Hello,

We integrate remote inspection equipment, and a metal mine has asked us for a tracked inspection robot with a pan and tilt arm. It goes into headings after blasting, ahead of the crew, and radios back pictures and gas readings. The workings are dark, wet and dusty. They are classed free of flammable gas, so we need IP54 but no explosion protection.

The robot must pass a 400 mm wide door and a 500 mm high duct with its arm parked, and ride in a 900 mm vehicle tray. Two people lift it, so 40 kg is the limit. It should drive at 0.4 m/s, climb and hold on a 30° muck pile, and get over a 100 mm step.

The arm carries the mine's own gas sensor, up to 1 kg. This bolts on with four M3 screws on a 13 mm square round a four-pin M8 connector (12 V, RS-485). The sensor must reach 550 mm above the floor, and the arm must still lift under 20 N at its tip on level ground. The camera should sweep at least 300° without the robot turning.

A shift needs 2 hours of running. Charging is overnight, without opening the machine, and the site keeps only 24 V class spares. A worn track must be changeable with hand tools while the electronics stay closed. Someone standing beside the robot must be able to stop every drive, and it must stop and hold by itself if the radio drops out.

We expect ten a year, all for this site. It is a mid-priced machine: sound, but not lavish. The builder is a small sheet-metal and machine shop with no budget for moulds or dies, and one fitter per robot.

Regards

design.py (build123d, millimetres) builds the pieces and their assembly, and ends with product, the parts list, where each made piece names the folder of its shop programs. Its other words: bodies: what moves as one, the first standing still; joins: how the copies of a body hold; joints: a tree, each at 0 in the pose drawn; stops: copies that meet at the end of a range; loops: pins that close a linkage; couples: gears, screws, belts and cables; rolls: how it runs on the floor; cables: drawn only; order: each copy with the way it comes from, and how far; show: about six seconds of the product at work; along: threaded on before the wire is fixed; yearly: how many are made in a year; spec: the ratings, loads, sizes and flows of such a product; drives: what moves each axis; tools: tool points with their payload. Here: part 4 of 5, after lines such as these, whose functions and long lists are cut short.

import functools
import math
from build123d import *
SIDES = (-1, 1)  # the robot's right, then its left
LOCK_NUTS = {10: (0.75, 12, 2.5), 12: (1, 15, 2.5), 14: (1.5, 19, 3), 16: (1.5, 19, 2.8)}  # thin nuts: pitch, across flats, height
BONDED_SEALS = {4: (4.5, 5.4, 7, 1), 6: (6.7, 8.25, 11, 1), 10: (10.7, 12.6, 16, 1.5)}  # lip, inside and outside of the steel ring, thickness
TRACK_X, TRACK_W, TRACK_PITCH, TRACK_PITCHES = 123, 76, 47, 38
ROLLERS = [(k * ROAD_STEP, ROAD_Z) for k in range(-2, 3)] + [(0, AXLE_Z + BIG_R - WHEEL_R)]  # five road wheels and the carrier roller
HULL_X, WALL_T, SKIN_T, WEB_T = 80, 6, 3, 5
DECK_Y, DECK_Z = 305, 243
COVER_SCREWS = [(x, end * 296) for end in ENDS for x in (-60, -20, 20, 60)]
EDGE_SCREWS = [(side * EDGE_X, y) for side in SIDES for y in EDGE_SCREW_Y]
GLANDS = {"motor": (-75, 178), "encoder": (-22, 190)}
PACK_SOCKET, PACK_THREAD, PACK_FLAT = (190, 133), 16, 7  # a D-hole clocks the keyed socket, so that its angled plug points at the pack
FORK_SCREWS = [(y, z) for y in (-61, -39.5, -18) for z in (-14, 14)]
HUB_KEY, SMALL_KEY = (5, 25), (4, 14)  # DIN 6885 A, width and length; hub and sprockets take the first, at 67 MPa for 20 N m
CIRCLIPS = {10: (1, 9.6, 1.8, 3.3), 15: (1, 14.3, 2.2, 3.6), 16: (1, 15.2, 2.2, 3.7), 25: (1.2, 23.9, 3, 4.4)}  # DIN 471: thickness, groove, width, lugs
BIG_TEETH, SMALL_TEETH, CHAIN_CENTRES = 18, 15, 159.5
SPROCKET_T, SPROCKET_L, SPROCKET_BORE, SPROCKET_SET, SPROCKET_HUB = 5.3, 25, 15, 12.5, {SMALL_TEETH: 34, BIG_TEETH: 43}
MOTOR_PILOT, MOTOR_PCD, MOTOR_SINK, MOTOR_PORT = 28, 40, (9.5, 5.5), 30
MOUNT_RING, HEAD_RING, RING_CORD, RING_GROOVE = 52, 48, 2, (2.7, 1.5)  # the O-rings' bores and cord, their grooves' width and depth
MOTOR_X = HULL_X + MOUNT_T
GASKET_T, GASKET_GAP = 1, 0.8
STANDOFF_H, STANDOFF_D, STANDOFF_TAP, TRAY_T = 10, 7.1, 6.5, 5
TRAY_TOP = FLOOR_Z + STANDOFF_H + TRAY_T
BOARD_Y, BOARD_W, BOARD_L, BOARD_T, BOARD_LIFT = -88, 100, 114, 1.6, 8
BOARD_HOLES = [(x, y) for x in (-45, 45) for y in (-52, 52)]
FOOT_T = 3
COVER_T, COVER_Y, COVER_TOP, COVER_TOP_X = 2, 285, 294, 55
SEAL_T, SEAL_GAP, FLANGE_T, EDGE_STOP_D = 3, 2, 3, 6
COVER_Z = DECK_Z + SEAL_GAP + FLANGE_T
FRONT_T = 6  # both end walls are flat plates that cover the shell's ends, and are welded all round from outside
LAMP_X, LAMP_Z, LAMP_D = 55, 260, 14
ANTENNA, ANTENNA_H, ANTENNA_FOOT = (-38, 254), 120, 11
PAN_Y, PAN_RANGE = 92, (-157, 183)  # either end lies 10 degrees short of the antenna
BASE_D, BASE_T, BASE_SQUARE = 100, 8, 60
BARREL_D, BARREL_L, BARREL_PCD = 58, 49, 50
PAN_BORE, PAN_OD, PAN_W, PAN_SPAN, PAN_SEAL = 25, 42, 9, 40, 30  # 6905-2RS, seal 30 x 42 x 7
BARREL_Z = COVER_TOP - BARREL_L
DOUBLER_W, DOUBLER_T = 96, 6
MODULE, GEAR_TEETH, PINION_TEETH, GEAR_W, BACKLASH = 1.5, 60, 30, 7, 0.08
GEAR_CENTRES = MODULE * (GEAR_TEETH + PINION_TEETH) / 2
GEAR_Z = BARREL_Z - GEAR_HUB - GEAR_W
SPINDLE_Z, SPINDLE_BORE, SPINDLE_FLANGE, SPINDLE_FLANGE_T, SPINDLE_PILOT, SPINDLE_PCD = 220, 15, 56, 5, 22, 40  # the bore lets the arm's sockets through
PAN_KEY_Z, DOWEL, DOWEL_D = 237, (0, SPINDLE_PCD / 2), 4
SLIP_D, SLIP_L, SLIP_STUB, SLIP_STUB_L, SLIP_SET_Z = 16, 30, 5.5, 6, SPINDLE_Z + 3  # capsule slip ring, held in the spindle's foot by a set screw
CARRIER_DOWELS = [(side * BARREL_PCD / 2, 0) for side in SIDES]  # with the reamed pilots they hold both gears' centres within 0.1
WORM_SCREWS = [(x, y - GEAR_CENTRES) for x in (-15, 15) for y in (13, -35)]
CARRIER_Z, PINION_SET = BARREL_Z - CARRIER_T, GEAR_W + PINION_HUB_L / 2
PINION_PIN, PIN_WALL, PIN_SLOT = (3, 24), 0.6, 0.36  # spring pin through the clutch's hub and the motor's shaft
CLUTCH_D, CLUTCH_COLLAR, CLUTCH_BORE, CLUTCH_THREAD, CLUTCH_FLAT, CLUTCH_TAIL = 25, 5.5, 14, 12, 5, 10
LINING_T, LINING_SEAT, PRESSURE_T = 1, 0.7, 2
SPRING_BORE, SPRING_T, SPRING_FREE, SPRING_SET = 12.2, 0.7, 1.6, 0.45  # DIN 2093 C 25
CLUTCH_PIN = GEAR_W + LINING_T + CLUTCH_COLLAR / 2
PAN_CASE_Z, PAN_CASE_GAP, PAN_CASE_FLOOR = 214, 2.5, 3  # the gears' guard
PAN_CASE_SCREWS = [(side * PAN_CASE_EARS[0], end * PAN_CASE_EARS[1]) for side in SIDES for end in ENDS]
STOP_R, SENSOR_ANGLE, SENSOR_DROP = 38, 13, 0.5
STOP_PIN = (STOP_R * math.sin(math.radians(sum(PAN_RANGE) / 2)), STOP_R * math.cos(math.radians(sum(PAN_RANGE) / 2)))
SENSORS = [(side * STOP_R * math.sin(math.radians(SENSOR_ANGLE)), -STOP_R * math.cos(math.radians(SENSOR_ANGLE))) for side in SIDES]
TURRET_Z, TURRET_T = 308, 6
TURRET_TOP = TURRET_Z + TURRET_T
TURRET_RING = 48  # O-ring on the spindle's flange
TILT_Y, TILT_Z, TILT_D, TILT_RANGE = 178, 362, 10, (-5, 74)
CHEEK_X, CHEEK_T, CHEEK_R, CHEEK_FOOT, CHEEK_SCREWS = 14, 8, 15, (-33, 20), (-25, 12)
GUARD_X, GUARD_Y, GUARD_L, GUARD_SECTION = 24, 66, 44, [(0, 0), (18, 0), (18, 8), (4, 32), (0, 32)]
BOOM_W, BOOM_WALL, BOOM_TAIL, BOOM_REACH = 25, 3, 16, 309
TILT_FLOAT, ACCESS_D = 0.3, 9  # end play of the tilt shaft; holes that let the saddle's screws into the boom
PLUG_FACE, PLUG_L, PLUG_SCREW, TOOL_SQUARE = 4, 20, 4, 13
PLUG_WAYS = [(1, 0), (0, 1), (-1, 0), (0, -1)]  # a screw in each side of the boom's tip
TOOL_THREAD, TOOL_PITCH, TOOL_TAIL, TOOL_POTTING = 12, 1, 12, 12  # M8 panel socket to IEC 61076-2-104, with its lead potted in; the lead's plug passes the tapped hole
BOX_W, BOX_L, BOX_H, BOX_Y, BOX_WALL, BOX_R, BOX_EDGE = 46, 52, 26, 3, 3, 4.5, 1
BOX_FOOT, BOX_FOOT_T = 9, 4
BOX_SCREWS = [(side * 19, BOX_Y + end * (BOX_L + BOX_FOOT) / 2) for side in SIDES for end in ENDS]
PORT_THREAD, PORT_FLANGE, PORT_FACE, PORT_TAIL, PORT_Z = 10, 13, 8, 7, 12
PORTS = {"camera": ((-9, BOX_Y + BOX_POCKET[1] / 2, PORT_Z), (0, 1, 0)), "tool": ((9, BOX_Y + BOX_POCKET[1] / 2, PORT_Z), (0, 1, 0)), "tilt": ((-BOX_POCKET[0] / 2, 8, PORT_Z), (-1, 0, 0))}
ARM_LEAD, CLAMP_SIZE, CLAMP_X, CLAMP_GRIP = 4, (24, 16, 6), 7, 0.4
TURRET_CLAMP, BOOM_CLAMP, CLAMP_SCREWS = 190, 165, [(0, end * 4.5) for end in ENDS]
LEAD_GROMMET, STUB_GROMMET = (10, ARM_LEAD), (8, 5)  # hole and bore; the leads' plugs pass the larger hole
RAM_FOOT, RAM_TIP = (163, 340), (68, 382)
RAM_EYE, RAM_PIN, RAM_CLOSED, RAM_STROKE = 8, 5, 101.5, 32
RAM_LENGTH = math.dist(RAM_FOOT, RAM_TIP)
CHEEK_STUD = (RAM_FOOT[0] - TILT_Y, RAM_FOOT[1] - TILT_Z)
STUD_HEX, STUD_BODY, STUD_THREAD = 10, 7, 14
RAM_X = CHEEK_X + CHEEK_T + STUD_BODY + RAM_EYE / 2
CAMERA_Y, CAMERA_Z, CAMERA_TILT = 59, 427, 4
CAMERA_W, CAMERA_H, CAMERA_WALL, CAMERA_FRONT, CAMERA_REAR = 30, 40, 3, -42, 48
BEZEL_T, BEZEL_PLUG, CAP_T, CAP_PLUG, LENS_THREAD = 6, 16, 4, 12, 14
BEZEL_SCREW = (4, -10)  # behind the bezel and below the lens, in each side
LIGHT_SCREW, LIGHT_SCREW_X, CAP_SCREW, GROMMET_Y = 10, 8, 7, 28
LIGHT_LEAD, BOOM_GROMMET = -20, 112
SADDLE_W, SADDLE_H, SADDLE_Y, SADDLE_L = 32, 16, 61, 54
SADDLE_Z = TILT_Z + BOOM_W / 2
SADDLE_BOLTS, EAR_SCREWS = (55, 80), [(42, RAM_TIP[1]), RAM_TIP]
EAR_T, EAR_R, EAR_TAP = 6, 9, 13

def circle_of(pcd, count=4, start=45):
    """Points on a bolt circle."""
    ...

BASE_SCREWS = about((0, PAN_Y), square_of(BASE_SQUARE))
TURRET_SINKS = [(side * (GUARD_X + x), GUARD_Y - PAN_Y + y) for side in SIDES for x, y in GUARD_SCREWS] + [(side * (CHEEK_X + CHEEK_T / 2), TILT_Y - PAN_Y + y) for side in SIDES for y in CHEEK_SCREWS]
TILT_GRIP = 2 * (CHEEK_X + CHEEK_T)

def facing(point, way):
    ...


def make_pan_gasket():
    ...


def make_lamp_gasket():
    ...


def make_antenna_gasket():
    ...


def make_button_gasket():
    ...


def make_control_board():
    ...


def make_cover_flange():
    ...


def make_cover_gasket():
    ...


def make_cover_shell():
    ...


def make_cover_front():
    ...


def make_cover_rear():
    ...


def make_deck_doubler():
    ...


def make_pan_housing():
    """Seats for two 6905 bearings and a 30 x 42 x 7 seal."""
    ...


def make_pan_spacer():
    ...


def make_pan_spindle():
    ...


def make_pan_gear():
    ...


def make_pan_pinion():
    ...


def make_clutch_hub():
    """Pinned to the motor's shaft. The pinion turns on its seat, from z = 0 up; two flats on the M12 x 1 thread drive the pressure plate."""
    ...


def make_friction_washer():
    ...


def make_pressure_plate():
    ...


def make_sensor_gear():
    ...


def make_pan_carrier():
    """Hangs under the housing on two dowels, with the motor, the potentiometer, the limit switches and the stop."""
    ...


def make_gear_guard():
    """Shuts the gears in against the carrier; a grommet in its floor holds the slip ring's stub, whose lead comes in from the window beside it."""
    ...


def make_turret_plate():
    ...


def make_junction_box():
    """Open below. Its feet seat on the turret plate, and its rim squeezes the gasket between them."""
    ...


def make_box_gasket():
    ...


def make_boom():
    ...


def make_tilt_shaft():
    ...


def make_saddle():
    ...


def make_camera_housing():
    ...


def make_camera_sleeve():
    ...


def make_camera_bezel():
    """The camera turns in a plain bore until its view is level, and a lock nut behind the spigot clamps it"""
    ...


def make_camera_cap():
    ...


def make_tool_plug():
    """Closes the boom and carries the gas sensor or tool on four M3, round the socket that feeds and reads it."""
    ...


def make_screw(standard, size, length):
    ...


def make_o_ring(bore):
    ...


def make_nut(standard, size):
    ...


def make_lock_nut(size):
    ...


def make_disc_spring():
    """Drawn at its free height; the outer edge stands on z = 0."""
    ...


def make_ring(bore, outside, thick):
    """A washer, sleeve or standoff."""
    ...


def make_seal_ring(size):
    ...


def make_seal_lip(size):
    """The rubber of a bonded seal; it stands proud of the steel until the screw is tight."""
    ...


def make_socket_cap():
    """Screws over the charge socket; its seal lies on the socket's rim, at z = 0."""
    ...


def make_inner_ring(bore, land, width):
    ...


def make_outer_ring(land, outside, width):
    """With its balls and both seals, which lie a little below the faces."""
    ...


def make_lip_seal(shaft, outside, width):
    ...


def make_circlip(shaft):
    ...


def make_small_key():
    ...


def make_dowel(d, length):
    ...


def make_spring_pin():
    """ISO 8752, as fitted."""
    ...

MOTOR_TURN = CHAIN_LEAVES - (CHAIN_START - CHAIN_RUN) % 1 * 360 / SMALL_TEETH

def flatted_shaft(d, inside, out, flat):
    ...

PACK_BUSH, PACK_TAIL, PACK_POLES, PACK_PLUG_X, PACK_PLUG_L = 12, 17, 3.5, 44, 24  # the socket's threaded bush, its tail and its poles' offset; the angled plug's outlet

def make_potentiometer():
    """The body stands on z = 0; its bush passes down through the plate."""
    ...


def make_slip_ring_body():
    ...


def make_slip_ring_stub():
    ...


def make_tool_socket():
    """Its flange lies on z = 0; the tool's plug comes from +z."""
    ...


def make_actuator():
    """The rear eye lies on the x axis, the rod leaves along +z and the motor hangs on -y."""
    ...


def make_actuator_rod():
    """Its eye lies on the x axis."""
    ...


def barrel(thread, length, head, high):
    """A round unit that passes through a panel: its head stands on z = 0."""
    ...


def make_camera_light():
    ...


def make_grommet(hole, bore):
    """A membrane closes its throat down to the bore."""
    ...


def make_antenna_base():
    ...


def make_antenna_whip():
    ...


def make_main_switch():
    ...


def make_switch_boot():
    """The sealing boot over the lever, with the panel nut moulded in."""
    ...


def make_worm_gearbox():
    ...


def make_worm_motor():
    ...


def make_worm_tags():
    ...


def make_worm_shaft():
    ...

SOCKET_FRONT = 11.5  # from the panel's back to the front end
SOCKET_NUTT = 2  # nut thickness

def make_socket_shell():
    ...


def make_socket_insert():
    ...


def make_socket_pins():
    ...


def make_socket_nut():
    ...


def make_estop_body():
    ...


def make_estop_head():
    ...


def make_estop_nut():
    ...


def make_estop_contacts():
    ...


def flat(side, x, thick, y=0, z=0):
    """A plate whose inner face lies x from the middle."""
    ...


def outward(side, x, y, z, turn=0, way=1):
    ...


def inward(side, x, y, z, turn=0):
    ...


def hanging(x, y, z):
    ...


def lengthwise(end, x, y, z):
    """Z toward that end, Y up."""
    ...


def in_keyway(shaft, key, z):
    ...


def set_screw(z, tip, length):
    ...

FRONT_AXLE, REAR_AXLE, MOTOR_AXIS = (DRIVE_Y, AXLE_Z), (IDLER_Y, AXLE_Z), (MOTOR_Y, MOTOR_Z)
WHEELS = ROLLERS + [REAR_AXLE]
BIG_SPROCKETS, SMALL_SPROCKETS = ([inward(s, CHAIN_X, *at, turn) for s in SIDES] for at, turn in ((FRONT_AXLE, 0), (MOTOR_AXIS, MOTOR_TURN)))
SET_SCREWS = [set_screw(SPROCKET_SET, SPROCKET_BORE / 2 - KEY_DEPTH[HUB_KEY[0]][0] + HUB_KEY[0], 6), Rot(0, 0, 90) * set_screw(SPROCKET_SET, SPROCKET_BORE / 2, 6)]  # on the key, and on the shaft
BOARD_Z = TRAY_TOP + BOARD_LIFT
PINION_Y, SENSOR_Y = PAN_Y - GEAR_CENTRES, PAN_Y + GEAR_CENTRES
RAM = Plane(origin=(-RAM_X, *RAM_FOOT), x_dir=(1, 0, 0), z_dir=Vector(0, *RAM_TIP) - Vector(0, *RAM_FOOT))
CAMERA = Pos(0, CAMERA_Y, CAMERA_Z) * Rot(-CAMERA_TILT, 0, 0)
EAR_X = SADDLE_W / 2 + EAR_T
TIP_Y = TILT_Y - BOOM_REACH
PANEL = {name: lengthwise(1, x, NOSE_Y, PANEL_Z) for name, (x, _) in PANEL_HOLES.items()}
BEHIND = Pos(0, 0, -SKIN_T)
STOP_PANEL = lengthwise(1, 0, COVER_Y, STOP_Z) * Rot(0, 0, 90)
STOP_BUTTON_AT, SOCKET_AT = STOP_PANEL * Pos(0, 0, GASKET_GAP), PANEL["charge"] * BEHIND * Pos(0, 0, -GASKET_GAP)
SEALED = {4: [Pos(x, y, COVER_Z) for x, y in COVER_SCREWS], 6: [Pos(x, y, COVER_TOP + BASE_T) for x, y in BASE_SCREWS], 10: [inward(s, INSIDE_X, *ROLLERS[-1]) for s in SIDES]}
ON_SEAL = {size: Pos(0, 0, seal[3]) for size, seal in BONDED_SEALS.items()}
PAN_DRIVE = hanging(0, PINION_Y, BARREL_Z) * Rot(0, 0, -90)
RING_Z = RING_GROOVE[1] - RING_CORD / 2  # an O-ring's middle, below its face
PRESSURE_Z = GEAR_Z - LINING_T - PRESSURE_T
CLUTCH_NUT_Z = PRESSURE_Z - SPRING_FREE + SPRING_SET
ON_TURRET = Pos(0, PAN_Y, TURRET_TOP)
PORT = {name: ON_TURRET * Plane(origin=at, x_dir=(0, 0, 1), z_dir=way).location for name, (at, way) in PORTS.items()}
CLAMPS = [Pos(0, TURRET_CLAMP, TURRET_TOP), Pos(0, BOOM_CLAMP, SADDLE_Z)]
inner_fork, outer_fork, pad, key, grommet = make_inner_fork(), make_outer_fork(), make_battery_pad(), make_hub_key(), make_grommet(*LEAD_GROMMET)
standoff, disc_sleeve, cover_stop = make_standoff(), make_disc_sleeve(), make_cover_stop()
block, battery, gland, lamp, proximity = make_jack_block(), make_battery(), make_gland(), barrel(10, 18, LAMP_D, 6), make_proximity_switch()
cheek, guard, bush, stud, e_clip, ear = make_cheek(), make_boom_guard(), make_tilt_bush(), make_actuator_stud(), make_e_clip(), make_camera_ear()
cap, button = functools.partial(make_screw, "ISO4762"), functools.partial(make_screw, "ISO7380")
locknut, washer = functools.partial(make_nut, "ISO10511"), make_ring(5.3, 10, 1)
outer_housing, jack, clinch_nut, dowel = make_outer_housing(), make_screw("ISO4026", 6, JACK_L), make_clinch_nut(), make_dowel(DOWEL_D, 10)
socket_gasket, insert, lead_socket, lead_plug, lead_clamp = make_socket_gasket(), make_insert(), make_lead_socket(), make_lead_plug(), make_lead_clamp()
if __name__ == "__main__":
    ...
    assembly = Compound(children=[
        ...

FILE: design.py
        Pos(0, BOARD_Y, BOARD_Z) * make_control_board(),  # Control board-1

        *[Pos(x, BOARD_Y + y, TRAY_TOP) * make_ring(3.2, 6, BOARD_LIFT) for x, y in BOARD_HOLES],  # Board spacer
        *[Pos(x, BOARD_Y + y, BOARD_Z + BOARD_T) * cap(3, 16) for x, y in BOARD_HOLES],  # Board screw
        STOP_PANEL * make_button_gasket(),  # Button gasket-1
        STOP_BUTTON_AT * make_estop_body(),  # Stop button body-1
        STOP_BUTTON_AT * make_estop_head(),  # Stop button head-1
        STOP_PANEL * make_estop_nut(),  # Stop button nut-1
        STOP_BUTTON_AT * make_estop_contacts(),  # Stop button contacts-1
        PANEL["switch"] * BEHIND * make_main_switch(),  # Main switch-1
        PANEL["switch"] * make_switch_boot(),  # Main switch boot-1
        *[place * socket_gasket for place in [PANEL["charge"] * BEHIND * Pos(0, 0, -GASKET_T)] + [outward(s, HULL_X, *PACK_SOCKET) for s in SIDES]],  # Socket gasket
        SOCKET_AT * make_socket_shell(),  # Charge socket shell-1
        SOCKET_AT * make_socket_insert(),  # Charge socket insert-1
        SOCKET_AT * make_socket_pins(),  # Charge socket pins-1
        PANEL["charge"] * Pos(0, 0, -SOCKET_NUTT) * make_socket_nut(),  # Charge socket nut-1
        SOCKET_AT * Pos(0, 0, SOCKET_FRONT) * make_socket_cap(),  # Socket cap-1

        Pos(0, 0, DECK_Z) * make_cover_gasket(),  # Cover gasket-1
        Pos(0, 0, COVER_Z - FLANGE_T) * make_cover_flange(),  # Cover flange-1
        Pos(0, 0, 0) * make_cover_shell(),  # Cover shell-1
        lengthwise(1, 0, -COVER_Y, 0) * make_cover_front(),  # Cover front-1
        lengthwise(-1, 0, COVER_Y, 0) * make_cover_rear(),  # Cover rear-1
        *[Pos(x, y, DECK_Z) * cover_stop for x, y in COVER_SCREWS],  # Cover stop
        *[place * make_seal_ring(4) for place in SEALED[4]],  # Cover seal ring
        *[place * make_seal_lip(4) for place in SEALED[4]],  # Cover seal lip
        *[place * ON_SEAL[4] * button(4, 12) for place in SEALED[4]],  # Cover screw
        *[Pos(x, y, DECK_Z) * make_ring(3.2, EDGE_STOP_D, SEAL_GAP) for x, y in EDGE_SCREWS],  # Edge stop
        *[Pos(x, y, COVER_Z) * button(3, 12) for x, y in EDGE_SCREWS],  # Edge screw
        *[lengthwise(-1, s * LAMP_X, -COVER_Y, LAMP_Z) * make_lamp_gasket() for s in SIDES],  # Lamp gasket
        *[lengthwise(-1, s * LAMP_X, -COVER_Y - GASKET_GAP, LAMP_Z) * lamp for s in SIDES],  # Lamp
        *[lengthwise(1, s * LAMP_X, FRONT_T - COVER_Y, LAMP_Z) * make_nut("ISO4035", 10) for s in SIDES],  # Lamp nut
        Pos(*ANTENNA, COVER_TOP) * make_antenna_gasket(),  # Antenna gasket-1
        Pos(*ANTENNA, COVER_TOP + GASKET_GAP) * make_antenna_base(),  # Antenna base-1
        Pos(*ANTENNA, COVER_TOP + GASKET_GAP) * make_antenna_whip(),  # Antenna whip-1
        hanging(*ANTENNA, COVER_TOP - COVER_T) * make_nut("ISO4035", 6),  # Antenna nut-1

        Pos(0, PAN_Y, COVER_TOP) * make_pan_gasket(),  # Pan gasket-1
        Pos(0, PAN_Y, BARREL_Z) * make_pan_housing(),  # Pan housing-1
        Pos(0, PAN_Y, COVER_TOP - COVER_T - DOUBLER_T) * make_deck_doubler(),  # Deck doubler-1
        *[place * make_seal_ring(6) for place in SEALED[6]],  # Base seal ring
        *[place * make_seal_lip(6) for place in SEALED[6]],  # Base seal lip
        *[place * ON_SEAL[6] * button(6, 25) for place in SEALED[6]],  # Base screw
        *[hanging(x, y, COVER_TOP - COVER_T - DOUBLER_T) * locknut(6) for x, y in BASE_SCREWS],  # Base nut
        *[Pos(0, PAN_Y, BARREL_Z + z) * make_outer_ring(31.5, PAN_OD, PAN_W) for z in (0, PAN_SPAN)],  # Pan bearing outer ring
        *[Pos(0, PAN_Y, BARREL_Z + z) * make_inner_ring(PAN_BORE, 31.5, PAN_W) for z in (0, PAN_SPAN)],  # Pan bearing inner ring
        Pos(0, PAN_Y, BARREL_Z + PAN_W) * make_pan_spacer(),  # Pan spacer-1
        hanging(0, PAN_Y, COVER_TOP + BASE_T) * make_lip_seal(PAN_SEAL, PAN_OD, 7),  # Pan seal-1
        Pos(0, PAN_Y, 0) * make_pan_spindle(),  # Pan spindle-1
        Pos(0, PAN_Y, SPINDLE_Z) * make_slip_ring_body(),  # Slip ring body-1
        Pos(0, PAN_Y, SPINDLE_Z) * make_slip_ring_stub(),  # Slip ring stub-1
        Pos(0, PAN_Y, 0) * set_screw(SLIP_SET_Z, SLIP_D / 2 - 0.05, 4) * make_screw("ISO4026", 3, 4),  # Spindle set screw-1
        Pos(0, PAN_Y, 0) * in_keyway(PAN_BORE, SMALL_KEY, PAN_KEY_Z) * make_small_key(),  # Small key-1
        Pos(0, PAN_Y, GEAR_Z) * make_pan_gear(),  # Pan gear-1
        Pos(0, PAN_Y, GEAR_Z + 1) * Pos(STOP_PIN) * make_dowel(DOWEL_D, 12),  # Stop pin-1
        Pos(0, PAN_Y, GEAR_Z - CIRCLIPS[PAN_BORE][0]) * make_circlip(PAN_BORE),  # Spindle circlip-1
        Pos(0, PAN_Y, CARRIER_Z) * make_pan_carrier(),  # Pan carrier-1
        *[Pos(x, PAN_Y + y, CARRIER_Z) * dowel for x, y in CARRIER_DOWELS],  # Carrier dowel
        *[hanging(x, PAN_Y + y, CARRIER_Z) * button(4, 10) for x, y in circle_of(BARREL_PCD)],  # Carrier screw
        PAN_DRIVE * make_worm_gearbox(),  # Pan gearbox-1
        PAN_DRIVE * make_worm_motor(),  # Pan motor-1
        PAN_DRIVE * make_worm_tags(),  # Pan motor tags-1
        hanging(0, PINION_Y, BARREL_Z) * make_worm_shaft(),  # Pan motor shaft-1
        *[hanging(x, PAN_Y + y, CARRIER_Z) * button(4, 8) for x, y in WORM_SCREWS],  # Pan motor screw
        Pos(0, PINION_Y, GEAR_Z) * make_pan_pinion(),  # Pan pinion-1
        Pos(0, PINION_Y, GEAR_Z) * make_clutch_hub(),  # Clutch hub-1
        *[Pos(0, PINION_Y, GEAR_Z + z) * make_friction_washer() for z in (GEAR_W, -LINING_T)],  # Friction washer
        Pos(0, PINION_Y, PRESSURE_Z) * make_pressure_plate(),  # Pressure plate-1
        hanging(0, PINION_Y, PRESSURE_Z + SPRING_SET / 2) * make_disc_spring(),  # Disc spring-1
        *[hanging(0, PINION_Y, CLUTCH_NUT_Z - k * LOCK_NUTS[CLUTCH_THREAD][2]) * make_lock_nut(CLUTCH_THREAD) for k in range(2)],  # Clutch nut
        facing((PINION_PIN[1] / 2, PINION_Y, GEAR_Z + CLUTCH_PIN), (1, 0, 0)) * make_spring_pin(),  # Pinion pin-1
        Pos(0, SENSOR_Y, BARREL_Z) * make_potentiometer(),  # Potentiometer-1
        hanging(0, SENSOR_Y, BARREL_Z) * flatted_shaft(6, 9, 23, 12),  # Potentiometer shaft-1
        hanging(0, SENSOR_Y, CARRIER_Z) * make_nut("ISO4035", 10),  # Potentiometer nut-1
        hanging(0, SENSOR_Y, GEAR_Z + GEAR_W) * make_sensor_gear(),  # Sensor gear-1
        hanging(0, SENSOR_Y, GEAR_Z + GEAR_W) * set_screw(PINION_SET, 2, 8) * make_screw("ISO4026", 4, 8),  # Gear set screw-1
        *[Pos(x, PAN_Y + y, CARRIER_Z - SENSOR_DROP) * proximity for x, y in SENSORS],  # Limit switch
        hanging(0, PAN_Y - STOP_R, CARRIER_Z) * cap(4, 10),  # Stop screw-1
        Pos(0, PAN_Y - STOP_R, BARREL_Z) * Rot(0, 0, 90) * locknut(4),  # Stop nut-1
        Pos(0, PAN_Y, PAN_CASE_Z) * make_gear_guard(),  # Gear guard-1
        *[hanging(x, PAN_Y + y, CARRIER_Z - FOOT_T) * cap(3, 8) for x, y in PAN_CASE_SCREWS],  # Gear guard screw

        Pos(0, PAN_Y, TURRET_Z - SPINDLE_FLANGE_T) * Pos(DOWEL) * dowel,  # Turret dowel-1
        Pos(0, PAN_Y, TURRET_Z) * make_turret_plate(),  # Turret plate-1
        *[Pos(x, PAN_Y + y, TURRET_TOP) * button(4, 10) for x, y in circle_of(SPINDLE_PCD)],  # Turret screw
        Pos(0, PAN_Y, TURRET_Z + RING_Z) * make_o_ring(TURRET_RING),  # Turret ring-1
        ON_TURRET * Pos(0, BOX_Y) * make_box_gasket(),  # Box gasket-1
        ON_TURRET * make_junction_box(),  # Junction box-1
        *[ON_TURRET * Pos(x, y, BOX_FOOT_T) * button(3, 10) for x, y in BOX_SCREWS],  # Box screw
        PORT["camera"] * lead_socket,  # Camera lead socket-1
        PORT["tool"] * lead_socket,  # Tool lead socket-1
        PORT["tilt"] * lead_socket,  # Tilt lead socket-1
        *[place * Pos(0, 0, BOX_WALL) * make_lock_nut(PORT_THREAD) for place in PORT.values()],  # Lead socket nut
        PORT["camera"] * lead_plug,  # Camera lead plug-1
        PORT["tool"] * lead_plug,  # Tool lead plug-1
        PORT["tilt"] * lead_plug,  # Tilt lead plug-1
        *[place * lead_clamp for place in CLAMPS],  # Lead clamp
        *[place * Pos(x, y, CLAMP_SIZE[2]) * button(3, 10) for place in CLAMPS for x, y in CLAMP_SCREWS],  # Lead clamp screw
        *[Pos(s * GUARD_X, GUARD_Y, TURRET_TOP) * Rot(0, 0, 90 - 90 * s) * guard for s in SIDES],  # Boom guard
        *[flat(s, CHEEK_X, CHEEK_T, TILT_Y, TILT_Z) * cheek for s in SIDES],  # Cheek
        *[hanging(x, PAN_Y + y, TURRET_Z) * make_screw("ISO10642", 4, 16) for x, y in TURRET_SINKS],  # Sunk screw
        inward(1, TILT_GRIP / 2, TILT_Y, TILT_Z) * make_tilt_shaft(),  # Tilt shaft-1
        outward(-1, TILT_GRIP / 2 + TILT_FLOAT, TILT_Y, TILT_Z) * make_circlip(TILT_D),  # Tilt circlip-1
        Pos(0, TILT_Y, TILT_Z) * make_boom(),  # Boom-1
        *[inward(s, BOOM_W / 2, TILT_Y, TILT_Z) * bush for s in SIDES],  # Tilt bush
        lengthwise(1, 0, TIP_Y + PLUG_FACE, TILT_Z) * make_tool_plug(),  # Tool plug-1
        *[facing((x * BOOM_W / 2, TIP_Y + PLUG_FACE + PLUG_SCREW, TILT_Z + z * BOOM_W / 2), (x, 0, z)) * button(3, 6) for x, z in PLUG_WAYS],  # Plug screw
        lengthwise(-1, 0, TIP_Y, TILT_Z) * make_tool_socket(),  # Tool socket-1
        *[outward(-1, EAR_X, *at) * stud for at in (RAM_FOOT, RAM_TIP)],  # Actuator stud
        inward(-1, CHEEK_X, *RAM_FOOT) * make_nut("ISO4035", 6),  # Stud nut-1
        *[outward(-1, RAM_X + RAM_EYE / 2 + 0.25, *at, 90) * e_clip for at in (RAM_FOOT, RAM_TIP)],  # Stud clip
        RAM.location * make_actuator(),  # Tilt actuator-1
        RAM.offset(RAM_LENGTH).location * make_actuator_rod(),  # Tilt actuator rod-1
        Pos(0, SADDLE_Y, SADDLE_Z) * make_saddle(),  # Saddle-1
        *[hanging(0, y, SADDLE_Z - BOOM_WALL) * cap(5, 12) for y in SADDLE_BOLTS],  # Saddle screw
        *[flat(s, SADDLE_W / 2, EAR_T, CAMERA_Y, CAMERA_Z) * ear for s in SIDES],  # Camera ear
        *[outward(s, EAR_X, *at) * button(6, 16) for s in SIDES for at in EAR_SCREWS if (s, at) != (-1, RAM_TIP)],  # Ear screw
        CAMERA * make_camera_housing(),  # Camera housing-1
        inward(1, CAMERA_W / 2 - CAMERA_WALL, CAMERA_Y, CAMERA_Z) * make_camera_sleeve(),  # Camera sleeve-1
        *[outward(s, CAMERA_W / 2, CAMERA_Y, CAMERA_Z) * washer for s in SIDES],  # Camera washer
        outward(-1, EAR_X, CAMERA_Y, CAMERA_Z) * cap(5, 55),  # Camera bolt-1
        outward(1, EAR_X, CAMERA_Y, CAMERA_Z) * locknut(5),  # Camera nut-1
        CAMERA * lengthwise(1, 0, CAMERA_FRONT, 0) * make_camera_bezel(),  # Camera bezel-1
        *[CAMERA * outward(s, CAMERA_W / 2, CAMERA_FRONT + BEZEL_SCREW[0], BEZEL_SCREW[1]) * button(3, 8) for s in SIDES],  # Bezel screw
        CAMERA * lengthwise(-1, 0, CAMERA_REAR, 0) * make_camera_cap(),  # Camera cap-1
        CAMERA * hanging(0, CAMERA_REAR - CAP_SCREW, -CAMERA_H / 2) * button(3, 10),  # Cap screw-1
        CAMERA * lengthwise(-1, 0, CAMERA_FRONT - BEZEL_T, 0) * barrel(LENS_THREAD, 34, 20, 2),  # Camera-1
        CAMERA * lengthwise(1, 0, CAMERA_FRONT + BEZEL_PLUG, 0) * make_lock_nut(LENS_THREAD),  # Camera lock nut-1
        CAMERA * Pos(0, CAMERA_FRONT + LIGHT_SCREW, -CAMERA_H / 2) * make_camera_light(),  # Camera light-1
        *[CAMERA * hanging(s * LIGHT_SCREW_X, CAMERA_FRONT + LIGHT_SCREW, -CAMERA_H / 2 - 7) * cap(3, 16) for s in SIDES],  # Light screw
        CAMERA * Pos(0, GROMMET_Y, -CAMERA_H / 2) * grommet,  # Grommet-1
        hanging(0, BOOM_GROMMET, SADDLE_Z) * grommet,  # Grommet-2
        Pos(0, PAN_Y, PAN_CASE_Z) * make_grommet(*STUB_GROMMET),  # Stub grommet-1
    ])


# The product

def made(material, finish, *names):
    return {name: {"folder": name.lower().replace(" ", "_"), "material": material, "finish": finish} for name in names}


def standard(designation, *names, finish="stainless steel"):
    return {name: {"bought": designation, "finish": finish} for name in names}


def unit(sold_as, material, finish, grams, *threads, **more):
    return {"bought": sold_as, "material": material, "finish": finish, "grams": grams, **({"threads": list(threads)} if threads else {}), **more}


def thread(male, d, pitch, start, end, at=(0, 0)):
    return {"male": male, "d": d, "pitch": pitch, "from": [*at, start], "to": [*at, end]}


def sprocket(teeth, grams):
    screws = [{"male": False, "d": 5, "pitch": 0.8, "from": [x * SPROCKET_HUB[teeth] / 2, y * SPROCKET_HUB[teeth] / 2, SPROCKET_SET], "to": [x * SPROCKET_BORE / 2, y * SPROCKET_BORE / 2, SPROCKET_SET]} for x, y in ((1, 0), (0, 1))]
    return unit(f"sprocket 06B-1, {teeth} teeth, bore 15, keyway 5", "steel C45", "steel", grams, *screws)


def bonded_seal(name, size, grams):
    lip, _, outside, thick = BONDED_SEALS[size]
    sold_as = f"bonded seal M{size}, {lip} x {outside} x {thick}, nitrile, 400 bar"
    return {f"{name} ring": unit(sold_as, "zinc steel", "zinc steel", grams), f"{name} lip": unit(sold_as, "rubber", "black rubber", round(grams / 14, 3))}


def lock_nut(size, material, finish, grams):
    pitch, across, high = LOCK_NUTS[size]
    return unit(f"hex lock nut M{size}x{pitch}, {across} across flats, {high} high", material, finish, grams, thread(False, size, pitch, 0, high))


def connector(name, kind):
    socket = unit(f"circular connector {kind}, panel, rear mount, with seal and potted wires, IP67", "brass, nickel plated", "nickel", 5.5,
                  thread(True, PORT_THREAD, LOCK_NUTS[PORT_THREAD][0], 0, PORT_FACE), thread(False, 8, 1, 1, PORT_FACE))
    plug = unit(f"circular cable plug {kind}, straight, moulded on, IP67", "PA6", "black plastic", 5, thread(True, 8, 1, PORT_FACE - 6.5, PORT_FACE))
    return {f"{name} lead socket": socket, f"{name} lead plug": plug}


def copies(name, count, group=0):
    """The names of a piece's copies, so many to a group."""
    return [f"{name}-{group * count + k + 1}" for k in range(count)]


def put(what, way=None, travel=40, **more):
    return {"put": [what] if isinstance(what, str) else what, **({"from": list(way), "travel": travel} if way else {}), **more}


def built(name, steps, way=None, travel=40, **more):
    """A group that is built on the bench, and the step that fits it."""
    return [{"group": name, "steps": steps}, put("@" + name, way, travel, **more)]


TRACK_MOTOR = "right-angle planetary gear motor 52 mm, 24 V, 110 W, 43:1, 88 rpm, 8.8 N m, 18 N m peak, 1 kN radial, IP65, with encoder and spring-applied brake"
PAN_MOTOR = "worm gear motor 24 V 10 rpm, 3.5 N m, 58 x 40, shaft 8 mm"
ACTUATOR = "electric linear actuator 24 V, 300 N, holds 1200 N static, 7 mm/s, stroke 32, self-locking, IP54, with potentiometer and end switches"
POTENTIOMETER = "precision potentiometer 10k, 3 turns, 22 mm, D shaft 6"
PAN_BEARING = "deep-groove ball bearing 6905-2RS 25 x 42 x 9"
LOCATING_BEARING, FLOATING_BEARING = "self-aligning ball bearing 2202-2RS 15 x 35 x 14", "self-aligning ball bearing 2201-2RS 12 x 32 x 14"
SLIP_RING = "capsule slip ring 16 mm, 18 ways, 2 A, gold contacts, for video"
STOP_BUTTON = "emergency stop button 22 mm, 30 mm head, twist release, 1 NC"
LAMP = "LED panel lamp 24 V 1 W, M10, IP67, with its nut"
MAIN_SWITCH = "toggle switch M12, on-off, 50 A 28 V DC, with sealing boot"
CHARGE_SOCKET = "GX aviation connector, 16 mm panel socket, 2 pins, 125 V, 7 A"
WHIP = "whip antenna 2.4 GHz, 120 mm, with bulkhead base"
BARE = "brushed aluminium"

PIECES = {
    **made("aluminium 5052-H32", BARE, "Hull side", "Belly", "Nose", "Tail", "Rim", "Tunnel half", "Shelf", "Diagonal web", "Top web", "Centre web",
           "Cover flange", "Cover shell", "Cover front", "Cover rear", "Cover stop", "Right battery bracket", "Left battery bracket"),
    **made("aluminium 6061-T6", BARE, "Outer plate", "Frame stay", "Wheel spacer", "Idler spacer", "Pan spacer", "Disc sleeve", "Camera sleeve", "Inner fork", "Outer fork", "Bearing housing", "Outer housing", "Drive hub", "Tooth plate",
           "Right motor mount", "Left motor mount", "Jack block", "Electronics plate", "Power plate", "Pan housing", "Deck doubler", "Pan carrier", "Turret plate", "Junction box", "Boom guard", "Cheek", "Saddle", "Camera ear", "Camera cap"),
    **made("aluminium 6061-T6", "black anodised", "Camera bezel", "Tool plug"),
    **made("aluminium 6063-T6", BARE, "Boom", "Camera housing"),
    **made("stainless steel 303", "stainless steel", "Road axle", "Idler axle", "Drive shaft", "Pan spindle", "Tilt shaft"),
    **made("stainless steel 420", "stainless steel", "Actuator stud"),
    **made("steel C45", "blackened steel", "Pan gear", "Pan pinion", "Clutch hub"),
    **made("stainless steel 304", "stainless steel", "Pressure plate"),
    **made("phenolic laminate", "brown plastic", "Friction washer"),
    **made("HDPE", "black plastic", "Road wheel", "Idler wheel", "Drive disc"),
    **made("HDPE", "light grey plastic", "Track guide"),
    **made("acetal (POM)", "white plastic", "Sensor gear"),
    **made("PA12", "white plastic", "Right chain guard", "Left chain guard", "Right sprocket guard", "Left sprocket guard", "Gear guard", "Lead clamp"),
    **made("phosphor bronze", "bronze", "Tilt bush"),
    **made("rubber NBR", "black rubber", "Housing gasket", "Pan gasket", "Lamp gasket", "Antenna gasket", "Button gasket", "Socket gasket", "Box gasket"),
    **made("foam", "black foam", "Cover gasket", "Battery pad"),
    **made("FR4", "green", "Control board"),

    "Track": unit("moulded rubber track belt 76 wide, 38 pitches of 47, fabric reinforced, with drive holes", "rubber", "black rubber", 1480),
    "Chain": unit("roller chain 06B-1, 50 pitches, with its connecting link, laid on 15 and 18 teeth", "steel", "grey steel", 195),
    "Large sprocket": sprocket(BIG_TEETH, 275),
    "Small sprocket": sprocket(SMALL_TEETH, 168),
    "Track gearhead": unit(TRACK_MOTOR, "steel and aluminium", "black paint", 1050, *[thread(False, 5, 0.8, 0, 10, at) for at in circle_of(MOTOR_PCD)]),
    "Track motor": unit(TRACK_MOTOR, "steel", "black paint", 1150),
    "Track motor shaft": unit(TRACK_MOTOR, "steel C45", "steel", 90),
    "Battery": unit("LiFePO4 battery pack 25.6 V 10 Ah, 20 A, sealed, with protection circuit and thermistor", "ABS", "#58b030 plastic", 2500),
    "Battery socket": unit("power connector M16, panel socket for a D-hole, 2 poles, 30 A, keyed, touch-proof, IP67", "PA6", "black plastic", 14, thread(True, PACK_THREAD, 1.5, -PACK_BUSH, 0), thread(True, PACK_THREAD, 1, 4, 16)),
    "Battery socket nut": lock_nut(PACK_THREAD, "brass", "nickel", 3.1),
    "Battery plug": unit("power connector M16, angled cable plug, 2 poles, 30 A, keyed, touch-proof, IP67", "PA6", "black plastic", 26, thread(False, PACK_THREAD, 1, 6, 16)),
    "Track driver": unit("dual motor driver 24 V, 2 x 15 A, regenerative, with settable current limits, serial read-back, heat sink and screw terminals", "aluminium", "aluminium", 100),
    "Radio": unit("radio transceiver 2.4 GHz, 24 V 3 W, control, RS-485 and video link", "ABS", "black plastic", 45),
    "Terminal block": unit("bus bar terminal block, 6 screws, 60 A", "PA6", "blue plastic", 70),
    "Fuse block": unit("blade fuse block 32 V, 3 ways on a common stud, with two 20 A fuses and one 10 A", "PA6", "black plastic", 60),
    "Branch fuse block": unit("mini blade fuse block 32 V, 2 ways on a common stud, with a 5 A and a 1 A fuse", "PA6", "black plastic", 25),
    "Charge diode": unit("Schottky diode module 45 V 20 A, insulated base, screw terminals", "PA6", "black plastic", 25),
    "Shunt regulator": unit("shunt regulator for motor drives, clamps at 31 V, 4 A, with brake resistor, in an aluminium case", "aluminium", "aluminium", 120),
    "Main fuse": unit("bolt-down fuse 30 A 32 V in holder", "PA6", "black plastic", 35),
    "Feed fuse": unit("blade fuse 7.5 A 32 V in screw-down holder", "PA6", "black plastic", 14),
    "Contactor": unit("DC contactor 50 A, coil 24 V 2 W", "PA6", "dark grey plastic", 110),
    "Stop button body": unit(STOP_BUTTON, "PA6", "yellow plastic", 14, thread(True, 22, 1.5, -13, -0.5)),
    "Stop button head": unit(STOP_BUTTON, "PA6", "red plastic", 9),
    "Stop button nut": unit(STOP_BUTTON, "PA6", "grey plastic", 4, thread(False, 22, 1.5, -8, -2)),
    "Stop button contacts": unit(STOP_BUTTON, "PA6", "grey plastic", 17),
    "Main switch": unit(MAIN_SWITCH, "PA6", "black plastic", 35, thread(True, 12, 0.75, 0, 11)),
    "Main switch boot": unit(MAIN_SWITCH, "brass", "black rubber", 6, thread(False, 12, 0.75, 0, 8.5)),
    "Charge socket shell": unit(CHARGE_SOCKET, "zinc alloy, nickel plated", "nickel", 9.6, thread(True, 16, 1, 0, SOCKET_FRONT)),
    "Charge socket insert": unit(CHARGE_SOCKET, "phenolic", "black plastic", 1.2),
    "Charge socket pins": unit(CHARGE_SOCKET, "brass, silver plated", "brass", 0.9),
    "Charge socket nut": unit(CHARGE_SOCKET, "brass, nickel plated", "nickel", 1.4, thread(False, 16, 1, 2, 4)),
    "Socket cap": unit("screw cap for a 16 mm GX socket, with seal", "zinc alloy, nickel plated", "nickel", 7, thread(False, 16, 1, -5, 0)),
    "Lamp": unit(LAMP, "aluminium", "black anodised", 8, thread(True, 10, 1, -18, 0)),
    "Lamp nut": unit(LAMP, "stainless steel", "stainless steel", 5.5, thread(False, 10, 1, 0, 5)),
    "Antenna base": unit(WHIP, "brass", "nickel", 10, thread(True, 6, 1, -9, 0)),
    "Antenna whip": unit(WHIP, "TPU", "black plastic", 4),
    "Pan motor": unit(PAN_MOTOR, "nickel steel", "nickel", 160),
    "Pan motor tags": unit(PAN_MOTOR, "brass", "brass", 0.2),
    "Pan gearbox": unit(PAN_MOTOR, "zinc alloy", "zinc alloy", 230, *[thread(False, 4, 0.7, 0, -6, (y + GEAR_CENTRES, x)) for x, y in WORM_SCREWS]),
    "Pan motor shaft": unit(PAN_MOTOR, "steel", "steel", 18.7),
    "Potentiometer": unit(POTENTIOMETER, "PA6", "blue plastic", 18, thread(True, 10, 0.75, -8.5, 0)),
    "Potentiometer shaft": unit(POTENTIOMETER, "stainless steel", "steel", 6),
    "Limit switch": unit("inductive proximity switch M5, range 1.5 mm, 10 to 30 V, NPN, with locknut", "stainless steel", "steel", 5, thread(True, 5, 0.5, 0, 25)),
    "Tilt actuator": unit(ACTUATOR, "aluminium", "aluminium", 95),
    "Tilt actuator rod": unit(ACTUATOR, "steel", "chrome", 25),
    "Camera": unit("camera 1080p, 24 V 1.5 W, M14 barrel, IP67", "aluminium", "black anodised", 22, thread(True, LENS_THREAD, 1.5, -34, 0)),
    "Camera lock nut": lock_nut(LENS_THREAD, "brass", "nickel", 4),
    "Clutch nut": lock_nut(CLUTCH_THREAD, "stainless steel", "stainless steel", 1.6),
    "Disc spring": unit("disc spring DIN 2093 C, 25 x 12.2 x 0.7, 600 N", "spring steel 51CrV4", "phosphated, dark grey", 2.05, flexible=True),
    "Camera light": unit("LED work light 24 V 3 W, IP67", "aluminium", "black anodised", 18),
    "Pan bearing outer ring": unit(PAN_BEARING, "bearing steel", "steel", 28),
    "Pan bearing inner ring": unit(PAN_BEARING, "bearing steel", "steel", 14),
    "Hull bearing outer ring": unit(LOCATING_BEARING, "bearing steel", "steel", 42),
    "Hull bearing inner ring": unit(LOCATING_BEARING, "bearing steel", "steel", 18),
    "Plate bearing outer ring": unit(FLOATING_BEARING, "bearing steel", "steel", 38),
    "Plate bearing inner ring": unit(FLOATING_BEARING, "bearing steel", "steel", 15),
    "Slip ring body": unit(SLIP_RING, "PA6", "black plastic", 9),
    "Slip ring stub": unit(SLIP_RING, "PA6", "black plastic", 3),
    "Tool socket": unit("circular connector M8 A, 4 pins, panel, front mount, 30 V, 3 A, with seal and potted lead, IP67", "brass, nickel plated", "nickel", 11, thread(True, TOOL_THREAD, TOOL_PITCH, -TOOL_TAIL, 0)),
    **connector("Camera", "M8 A, 6 pins, 30 V, 1.5 A"), **connector("Tool", "M8 A, 4 pins, 30 V, 3 A"), **connector("Tilt", "M8 B, 5 pins, 30 V, 3 A"),
    "Lead socket nut": lock_nut(PORT_THREAD, "brass", "nickel", 1),
    "Shaft seal": unit("rotary shaft seal 15 x 26 x 7, type A, nbr", "rubber", "black rubber", 5.4),
    "Outer seal": unit("rotary shaft seal 12 x 22 x 5, type A, nbr", "rubber", "black rubber", 3.2),
    "Pan seal": unit("rotary shaft seal 30 x 42 x 7, type A, nbr", "rubber", "black rubber", 9),
    "Grommet": unit("rubber membrane grommet for a 10 mm hole and a 4 mm lead, 3 mm panel", "rubber", "black rubber", 0.9, flexible=True),
    "Stub grommet": unit("rubber grommet for an 8 mm hole, 8 x 5, 3 mm panel", "rubber", "black rubber", 0.6, flexible=True),
    "Spindle set screw": unit("nylon-tipped grub screw M3 x 4", "steel", "blackened steel", 0.12, thread(True, 3, 0.5, -4, 0)),
    **{name: unit("parallel key DIN6885 A 5 x 5 x 25, steel C45", "steel C45", "bright steel", 4.7) for name in ("Hub key", "Sprocket key")},
    "Small key": unit("parallel key DIN6885 A 4 x 4 x 14, steel C45", "steel C45", "bright steel", 1.6),
    "Hub circlip": unit("shaft circlip DIN 471 16 x 1, groove 15.2 x 1.1", "stainless spring steel", "stainless steel", 0.8),
    "Shaft circlip": unit("shaft circlip DIN 471 15 x 1, groove 14.3 x 1.1", "stainless spring steel", "stainless steel", 0.7),
    "Bore circlip": unit("bore circlip DIN 472 35 x 1.5, groove 37 x 1.6", "stainless spring steel", "stainless steel", 3.3),
    "Pinion pin": unit("slotted spring pin ISO 8752 3 x 24, heavy duty, 6.32 kN", "spring steel", "oiled spring steel", 0.8, flexible=True),
    "Spindle circlip": unit("shaft circlip DIN 471 25 x 1.2, groove 23.9 x 1.3", "stainless spring steel", "stainless steel", 1.9),
    "Tilt circlip": unit("shaft circlip DIN 471 10 x 1, groove 9.6 x 1.1", "stainless spring steel", "stainless steel", 0.4),
    "Idler washer": unit("heavy washer DIN 6340 M8, 23 x 4, hardened, blackened steel", "steel", "blackened steel", 11),
    "Hub screw": unit("flanged button head screw ISO 7380-2 M5 x 40, A2", "stainless steel", "stainless steel", 7, thread(True, 5, 0.8, -40, 0)),
    "Mount screw": unit("flanged button head screw ISO 7380-2 M5 x 16, A2", "stainless steel", "stainless steel", 3.6, thread(True, 5, 0.8, -16, 0)),
    "Board spacer": unit("round spacer M3 x 8, bore 3.2, outside 6, nylon", "PA6", "white plastic", 0.2),
    "Edge stop": unit("aluminium round spacer M3 x 2, plain, outside 6", "aluminium", "aluminium", 0.11),
    "Lifting handle": unit("folding handle, aluminium, sprung shut, opens 90 degrees to a stop, 140 between M5 screws, 12 high folded, 50 kg", "aluminium", "black anodised", 50),
    **standard(f"ORING {MOUNT_RING}x{RING_CORD}", "Mount ring", finish="black rubber"),
    **standard(f"ORING {HEAD_RING}x{RING_CORD}", "Gearhead ring", finish="black rubber"),
    **standard(f"ORING {TURRET_RING}x{RING_CORD}", "Turret ring", finish="black rubber"),
    **standard("INSERT M3x4", "Guard insert", finish="brass"),
    **standard("BEARING 6001", "Bearing outer ring", "Bearing inner ring", finish="steel"),
    **standard("GLAND M12", "Cable gland", finish="black plastic"),
    "Standoff": unit("self-clinching standoff M4 x 10, blind, steel", "zinc steel", "zinc steel", 2.4, thread(False, 4, 0.7, STANDOFF_H, STANDOFF_H - STANDOFF_TAP)),
    **bonded_seal("Cover seal", 4, 0.12), **bonded_seal("Base seal", 6, 0.32), **bonded_seal("Axle seal", 10, 0.89),
    **standard("ISO2338 4x12", "Stop pin", finish="steel"),
    **standard("ISO2338 4x10", "Turret dowel", "Carrier dowel", finish="steel"),
    **standard("ISO2338 3x12", "Cover dowel"),
    **standard("DIN6799 4", "Stud clip"),
    **standard("ISO7089 M5", "Camera washer"),
    **standard("CLINCH M4", "Bracket nut"),
    **standard("ISO10511 M4", "Stop nut"),
    **standard("ISO10511 M5", "Camera nut"),
    **standard("ISO10511 M6", "Base nut"),
    **standard("ISO10511 M10", "Axle nut"),
    **standard("ISO4035 M6", "Antenna nut", "Stud nut"),
    **standard("ISO4035 M10x0.75", "Potentiometer nut"),
    **standard("ISO4026 M4x8", "Gear set screw"),
    **standard("ISO4026 M5x6", "Key set screw"),
    **standard("ISO10642 M4x16", "Sunk screw"),
    **standard("ISO4762 M3x8", "Unit screw", "Chain guard screw", "Gear guard screw"),
    **standard("ISO4762 M3x16", "Board screw", "Light screw"),
    **standard("ISO4762 M4x10", "Stop screw", "Plate screw"),
    **standard("ISO4762 M4x12", "Inner housing screw", "Bracket screw"),
    **standard("ISO4762 M5x16", "Guide screw"),
    **standard("ISO4762 M5x20", "Inner fork screw", "Block screw"),
    **standard("ISO4762 M5x55", "Camera bolt", finish="blackened steel"),
    **standard("ISO4026 M6x45", "Jack screw"),
    **standard("ISO4017 M6x80", "Draw screw"),
    **standard("ISO4762 M8x16", "Idler screw", finish="blackened steel"),
    **standard("ISO7380 M3x6", "Plug screw"),
    **standard("ISO7380 M3x8", "Bezel screw"),
    **standard("ISO7380 M3x10", "Cap screw", "Box screw", "Lead clamp screw"),
    **standard("ISO7380 M3x12", "Edge screw"),
    **standard("ISO7380 M4x8", "Pan motor screw"),
    **standard("ISO7380 M4x10", "Carrier screw", "Turret screw"),
    **standard("ISO7380 M4x12", "Outer housing screw", "Cover screw"),

    **standard("ISO7380 M5x16", "Outer fork screw", "Handle screw"),
    **standard("ISO4762 M5x12", "Saddle screw", "Motor screw"),
    **standard("ISO7380 M6x16", "Axle screw", "Ear screw"),
    **standard("ISO7380 M6x25", "Base screw"),
    **standard("ISO7380 M8x20", "Stay screw", finish="blackened steel"),
}
PIECES["Actuator stud"]["threads"] = [thread(True, 6, 1, -STUD_THREAD, 0)]
PIECES["Cheek"]["threads"] = [thread(False, 6, 1, 0, CHEEK_T, CHEEK_STUD)]
PIECES["Saddle"]["threads"] = [{"male": False, "d": 6, "pitch": 1, "from": [-SADDLE_W / 2, RAM_TIP[0] - SADDLE_Y, RAM_TIP[1] - SADDLE_Z], "to": [EAR_TAP - SADDLE_W / 2, RAM_TIP[0] - SADDLE_Y, RAM_TIP[1] - SADDLE_Z]}]

ABOVE, BELOW, AHEAD, ASTERN, LEFT, RIGHT = (0, 0, 1), (0, 0, -1), (0, -1, 0), (0, 1, 0), (1, 0, 0), (-1, 0, 0)
SKINS = ["Belly-1", "Nose-1", "Tail-1", "Rim-1", "Tunnel half-1", "Tunnel half-2"]
BODIES, JOINTS, COUPLES, DRIVES = {"frame": []}, [], [], []
# TIG welds
JOINS = [[skin, side, "weld"] for skin in SKINS for side in copies("Hull side", 2)] + [[end, other, "weld"] for end in ("Nose-1", "Tail-1") for other in ("Belly-1", "Rim-1")]
JOINS += [["Tunnel half-1", "Tunnel half-2", "weld"], ["Cover shell-1", "Cover flange-1", "weld"]] + [[end, other, "weld"] for end in ("Cover front-1", "Cover rear-1") for other in ("Cover shell-1", "Cover flange-1")]
JOINS += [[standoff, "Belly-1", "press"] for standoff in copies("Standoff", 8)]
WELDING = [put("Hull side-1")] + built("floor", [put("Belly-1"), put(copies("Standoff", 8), BELOW, 15)], LEFT) + [put(name, LEFT) for name in SKINS[1:4]]
WELDING += built("tunnel", [put("Tunnel half-1"), put("Tunnel half-2", ABOVE)], LEFT) + [put("Hull side-2", LEFT)]
FRAMES = [put(copies("Cover dowel", 2), ABOVE, 15), put("Electronics plate-1", ABOVE, 180), put(copies("Plate screw", 4), ABOVE, 20)]
CHAINS, GUARDS, FIRST_OUTER_SPACER = [], [], 2 * len(WHEELS)


def bearing(k):
    return [f"Bearing outer ring-{k + 1}", f"Bearing inner ring-{k + 1}"]


for k, (side, hand) in enumerate(zip(SIDES, ("right", "left"))):
    n, out, within = k + 1, (side, 0, 0), (-side, 0, 0)
    webs = [f"Frame stay-{n}", f"Shelf-{n}", f"Centre web-{n}", *copies("Diagonal web", 2, k), *copies("Top web", 2, k)]
    JOINS += [[web, f"Hull side-{n}", "weld"] for web in webs] + [[f"Centre web-{n}", f"Shelf-{n}", "weld"]]
    WELDING += [put(web, out, 20) for web in webs]

    # the front shaft with its wheel, and the motor's shaft
    shaft, housing, outer_housing, motor_key = f"Drive shaft-{n}", f"Bearing housing-{n}", f"Outer housing-{n}", f"Sprocket key-{n + 2}"
    discs, clips, sleeves, keyway_side = copies("Drive disc", 2, k), copies("Shaft circlip", 2, k), copies("Disc sleeve", 8, k), Vector(0, 1, 0).rotate(Axis.X, MOTOR_TURN)
    big_set, small_set = copies("Key set screw", 2, k), copies("Key set screw", 2, k + 2)
    hull_bearing, plate_bearing = ([f"{name} bearing {ring} ring-{n}" for ring in ("outer", "inner")] for name in ("Hull", "Plate"))
    BODIES[f"{hand} drive wheel"] = [f"{name}-{n}" for name in ("Drive shaft", "Drive hub", "Hub key", "Hub circlip", "Tooth plate", "Sprocket key", "Large sprocket")]
    BODIES[f"{hand} drive wheel"] += discs + sleeves + clips + big_set + copies("Hub screw", 4, k) + [hull_bearing[1], plate_bearing[1]]
    BODIES[f"{hand} motor shaft"] = [f"Track motor shaft-{n}", f"Small sprocket-{n}", motor_key, *small_set]
    JOINTS += [{"name": f"{hand} track", "type": "hinge", "on": "frame", "moves": f"{hand} drive wheel", "at": [side * TRACK_X, *FRONT_AXLE], "axis": LEFT},
               {"name": f"{hand} motor", "type": "hinge", "on": "frame", "moves": f"{hand} motor shaft", "at": [side * MOTOR_X, *MOTOR_AXIS], "axis": LEFT}]
    COUPLES += [{"follows": f"{hand} motor", "drive": f"{hand} track", "between": [f"Small sprocket-{n}", f"Large sprocket-{n}"], "belt": f"Chain-{n}"}]
    DRIVES += [{"joint": f"{hand} track", "by": [f"Track gearhead-{n}", f"Track motor shaft-{n}"], "rated": 10, "peak": 20, "speed": 438, "brake": True}]
    JOINS += [[f"Shaft seal-{n}", housing, "press"], [f"Outer seal-{n}", outer_housing, "press"], [hull_bearing[1], shaft, "press"], [plate_bearing[1], shaft, "press"], [f"Cover dowel-{n}", f"Hull side-{n}", "press"]]
    JOINS += [[clip, shaft, "snap"] for clip in clips + [f"Hub circlip-{n}"]] + [[f"Bore circlip-{n}", housing, "snap"]]

    through_hatch = [[-side * 40, 0, 0], [0, 0, 140]]
    pads, bracket, bracket_nuts = [f"Battery pad-{3 * k + j}" for j in (2, 3, 4)], f"{hand.title()} battery bracket-1", copies("Bracket nut", 2, k)
    JOINS += [[pad, f"Battery-{n}", "glue"] for pad in pads] + [[nut, bracket, "press"] for nut in bracket_nuts]
    sealed_housing = built(f"{hand} sealed housing", [put(housing), put(f"Shaft seal-{n}", within, 15), put(f"Housing gasket-{n}", within, 15)], within, 65)
    FRAMES += built(f"{hand} front shaft", [put(shaft), put(hull_bearing, within, 60), put(clips[1], within, 45), *sealed_housing, put(f"Bore circlip-{n}", out, 80), put(clips[0], within, 35), put(f"Sprocket key-{n}", ASTERN, 10)], out, 50)
    FRAMES += [put(copies("Inner housing screw", 4, k), out, 15)]
    FRAMES += built(f"{hand} inner fork", [put(f"Inner fork-{n}"), put(f"Idler axle-{n}", out, 20), put(f"Draw screw-{n}", ASTERN, 85)], out, 20)
    FRAMES += [put(copies("Inner fork screw", 4, k), out, 25), put(f"Socket gasket-{n + 1}", out, 90), put(copies("Cable gland", len(GLANDS), k) + [f"Battery socket-{n}"], out, 90)]
    FRAMES += [put(f"Battery socket nut-{n}", path=through_hatch)]
    FRAMES += built(f"{hand} motor jack", [put(f"Jack block-{n}"), put(f"Jack screw-{n + 2}", AHEAD, 60)], out, 20) + [put(copies("Block screw", 2, k), out, 25)]
    mount = built(f"{hand} mount", [put(f"{hand.title()} motor mount-1"), put(f"Gearhead ring-{n}", out, 10), put(f"Mount ring-{n}", within, 10)], within, 60)
    FRAMES += built(f"{hand} motor unit", [put([f"Track gearhead-{n}", f"Track motor-{n}", f"Track motor shaft-{n}"]), *mount, put(copies("Motor screw", 4, k), within, 20), put(motor_key, keyway_side, 6)], out, 110)
    FRAMES += [put(copies("Mount screw", 3, k), out, 90)]
    padding = [put(pad, way, 10) for pad, way in zip(pads, (ABOVE, AHEAD, ASTERN))] + [put("Battery pad-1", LEFT, 10)] * (side < 0)
    FRAMES += built(f"{hand} padded battery", [put(f"Battery-{n}"), *padding], out, 180)
    FRAMES += [put(f"Battery plug-{n}", out, 80), *built(f"{hand} bracket", [put(bracket), put(bracket_nuts, ABOVE, 10)], out), put(copies("Bracket screw", 2, k), BELOW, 20)]
    FRAMES += [put(copies("Track guide", 2, k), ABOVE), put(copies("Guide screw", 4, k), ABOVE)]
    nuts = copies("Axle nut", len(ROLLERS), k)
    FRAMES += [put(copies("Road axle", len(ROLLERS), k), out, 25), put(nuts[:-1], path=[[-side * 25, 0, 0], [0, 0, -40]])]
    FRAMES += [put([f"Axle seal ring-{n}", f"Axle seal lip-{n}"], path=through_hatch), put(nuts[-1], path=through_hatch)]

    # road wheels, carrier roller and idler, all turned by the track
    for j, at in enumerate(WHEELS):
        idler, index = at == REAR_AXLE, k * len(WHEELS) + j
        name = f"{hand} idler" if idler else f"{hand} roller {j + 1}"
        wheel = f"Idler wheel-{n}" if idler else f"Road wheel-{k * len(ROLLERS) + j + 1}"
        rings = [bearing(2 * index), bearing(2 * index + 1)]
        BODIES[name] = [wheel, rings[0][0], rings[1][0]]
        JOINTS += [{"name": name, "type": "hinge", "on": "frame", "moves": name, "at": [side * TRACK_X, *at], "axis": LEFT}]
        COUPLES += [{"follows": name, "drive": f"{hand} track", "between": [wheel, f"Tooth plate-{n}" if idler else discs[0]], "belt": f"Track-{n}"}]
        JOINS += [[ring[0], wheel, "press"] for ring in rings]
        FRAMES += built(name + " unit", [put(wheel), put(rings[0], within, 15), put(f"Wheel spacer-{index + 1}", out, 30), put(rings[1], out, 15)], out, 60)
    FRAMES += [put([f"Wheel spacer-{FIRST_OUTER_SPACER + k * len(ROLLERS) + j + 1}" for j in range(len(ROLLERS))] + [f"Idler spacer-{n}"], out, 30)]

    wheel = [put(f"Drive hub-{n}"), put(discs[0], out), put(sleeves[:4], out, 15), put(f"Tooth plate-{n}", out), put(discs[1], out), put(sleeves[4:], out, 15), put(copies("Hub screw", 4, k), out, 45)]
    FRAMES += [put(f"Hub key-{n}", ASTERN, 10), *built(f"{hand} toothed wheel", wheel, out, 70), put(f"Hub circlip-{n}", out, 35), put(plate_bearing, out, 25)]
    FRAMES += [put(f"Track-{n}", in_place="wound")]  # the endless track goes on from the side, over its teeth first, with the idler screwed 40 forward; the draw screw then takes it back
    outer_bearing = built(f"{hand} outer bearing", [put(outer_housing), put(f"Outer seal-{n}", out, 15)], within, 20)
    outer_fork = built(f"{hand} outer fork", [put(f"Outer fork-{n}"), put(f"Jack screw-{n}", AHEAD, 60)], within, 20)
    FRAMES += built(f"{hand} outer frame", [put(f"Outer plate-{n}"), *outer_bearing, put(copies("Outer housing screw", 4, k), out, 15), *outer_fork, put(copies("Outer fork screw", len(FORK_SCREWS), k), out, 20),
                                                 put(copies("Lifting handle", 2, k), out, 20), put(copies("Handle screw", 4, k), out, 20)], out, 30)
    FRAMES += [put(copies("Axle screw", len(ROLLERS), k) + [f"Stay screw-{n}"], out, 25), put(f"Idler washer-{n}", out, 10), put(f"Idler screw-{n}", out, 20)]

    # The sprockets go onto the keyed shafts with their set screws in; each shaft is then turned until a screw faces the hatch, for a straight key.
    for name, places, screws, way in (("Large", BIG_SPROCKETS, big_set, [[0, 100, -5]]), ("Small", SMALL_SPROCKETS, small_set, [])):
        steps = [put(screw, Plane(places[k] * seat).z_dir, 20) for screw, seat in zip(screws, SET_SCREWS)]
        CHAINS += built(f"{hand} {name.lower()} sprocket", [put(f"{name} sprocket-{n}"), *steps], path=[[-side * 30, 0, 0], *way, [0, 0, 150]])
    CHAINS += [put(f"Chain-{n}", in_place="wound")]

    # The front guard hangs on its sprocket's hub until the rear one is screwed to it. Its inserts are set hot.
    front_guard, inserts = f"{hand.title()} sprocket guard-1", copies("Guard insert", 2, k)
    JOINS += [[name, front_guard, "press"] for name in inserts]
    GUARDS += built(f"{hand} front guard", [put(front_guard), put(inserts, ABOVE, 10)], path=[[-side * 14, 0, 0], [0, 82, 0], [0, 0, 160]])
    GUARDS += [put(f"{hand.title()} chain guard-1", path=[[0, 0, 15], [-side * 10, 0, 0], [0, 0, 150]]), put(copies("Chain guard screw", 2, k) + copies("Chain guard screw", 2, k + 2), ABOVE, 15)]

JOINS += [["Battery pad-1", "Battery-1", "glue"], ["Cover gasket-1", "Rim-1", "glue"], ["Pan seal-1", "Pan housing-1", "press"], ["Stop pin-1", "Pan gear-1", "press"], ["Turret dowel-1", "Pan spindle-1", "press"],
          ["Spindle circlip-1", "Pan spindle-1", "snap"], ["Tilt circlip-1", "Tilt shaft-1", "snap"], ["Grommet-1", "Camera housing-1", "snap"], ["Grommet-2", "Boom-1", "snap"], ["Stub grommet-1", "Gear guard-1", "snap"]]
JOINS += [["Slip ring stub-1", "Stub grommet-1", "press"], ["Pinion pin-1", "Clutch hub-1", "press"]] + [[name, "Pan housing-1", "press"] for name in copies("Carrier dowel", 2)]
JOINS += [[ring, "Pan housing-1", "press"] for ring in copies("Pan bearing outer ring", 2)] + [[name, "Boom-1", "press"] for name in copies("Tilt bush", 2)]
JOINS += [["Charge socket insert-1", other, "crimp"] for other in ("Charge socket shell-1", "Charge socket pins-1")]  # the socket is sold assembled
JOINS += [[f"Stud clip-{n}", f"Actuator stud-{n}", "snap"] for n in (1, 2)]

LEAD_SOCKETS, LEAD_PLUGS = ([f"{name.title()} lead {half}-1" for name in PORTS] for half in ("socket", "plug"))
BODIES["turret"] = ["Pan spindle-1", "Pan spacer-1", "Slip ring body-1", "Small key-1", "Pan gear-1", "Stop pin-1", "Spindle circlip-1", "Turret dowel-1", "Turret plate-1", "Turret ring-1", "Tilt shaft-1", "Tilt circlip-1", "Actuator stud-1", "Stud nut-1", "Stud clip-1",
                    *copies("Pan bearing inner ring", 2), *copies("Turret screw", 4), *copies("Boom guard", 2), *copies("Cheek", 2), *copies("Sunk screw", 8), "Spindle set screw-1",
                    "Junction box-1", "Box gasket-1", *copies("Box screw", 4), *LEAD_SOCKETS, *LEAD_PLUGS, *copies("Lead socket nut", 3), "Lead clamp-1", *copies("Lead clamp screw", 2)]
# The clutch slips only under overload and has no joint here
CLUTCH = ["Clutch hub-1", "Friction washer-1", "Pan pinion-1", "Friction washer-2", "Pressure plate-1", "Disc spring-1", *copies("Clutch nut", 2)]
BODIES["pan pinion"] = ["Pan motor shaft-1", "Pinion pin-1", *CLUTCH]
BODIES["sensor gear"] = ["Potentiometer shaft-1", "Sensor gear-1", "Gear set screw-1"]
# The camera's clamped pivot, the idlers' slides and the motor mounts' slots are set once and have no joint here
BODIES["boom"] = ["Boom-1", "Camera sleeve-1", "Tool plug-1", "Tool socket-1", "Saddle-1", "Actuator stud-2", "Stud clip-2", "Camera housing-1", "Camera bolt-1", "Camera nut-1", "Camera bezel-1", "Camera cap-1", "Cap screw-1", "Camera-1", "Camera light-1",
                  *[name for piece in ("Tilt bush", "Bezel screw", "Saddle screw", "Camera ear", "Camera washer", "Light screw", "Grommet") for name in copies(piece, 2)], *copies("Ear screw", 3), *copies("Plug screw", 4),
                  "Camera lock nut-1", "Lead clamp-2", *copies("Lead clamp screw", 2, 1)]
BODIES["actuator"], BODIES["actuator rod"] = ["Tilt actuator-1"], ["Tilt actuator rod-1"]
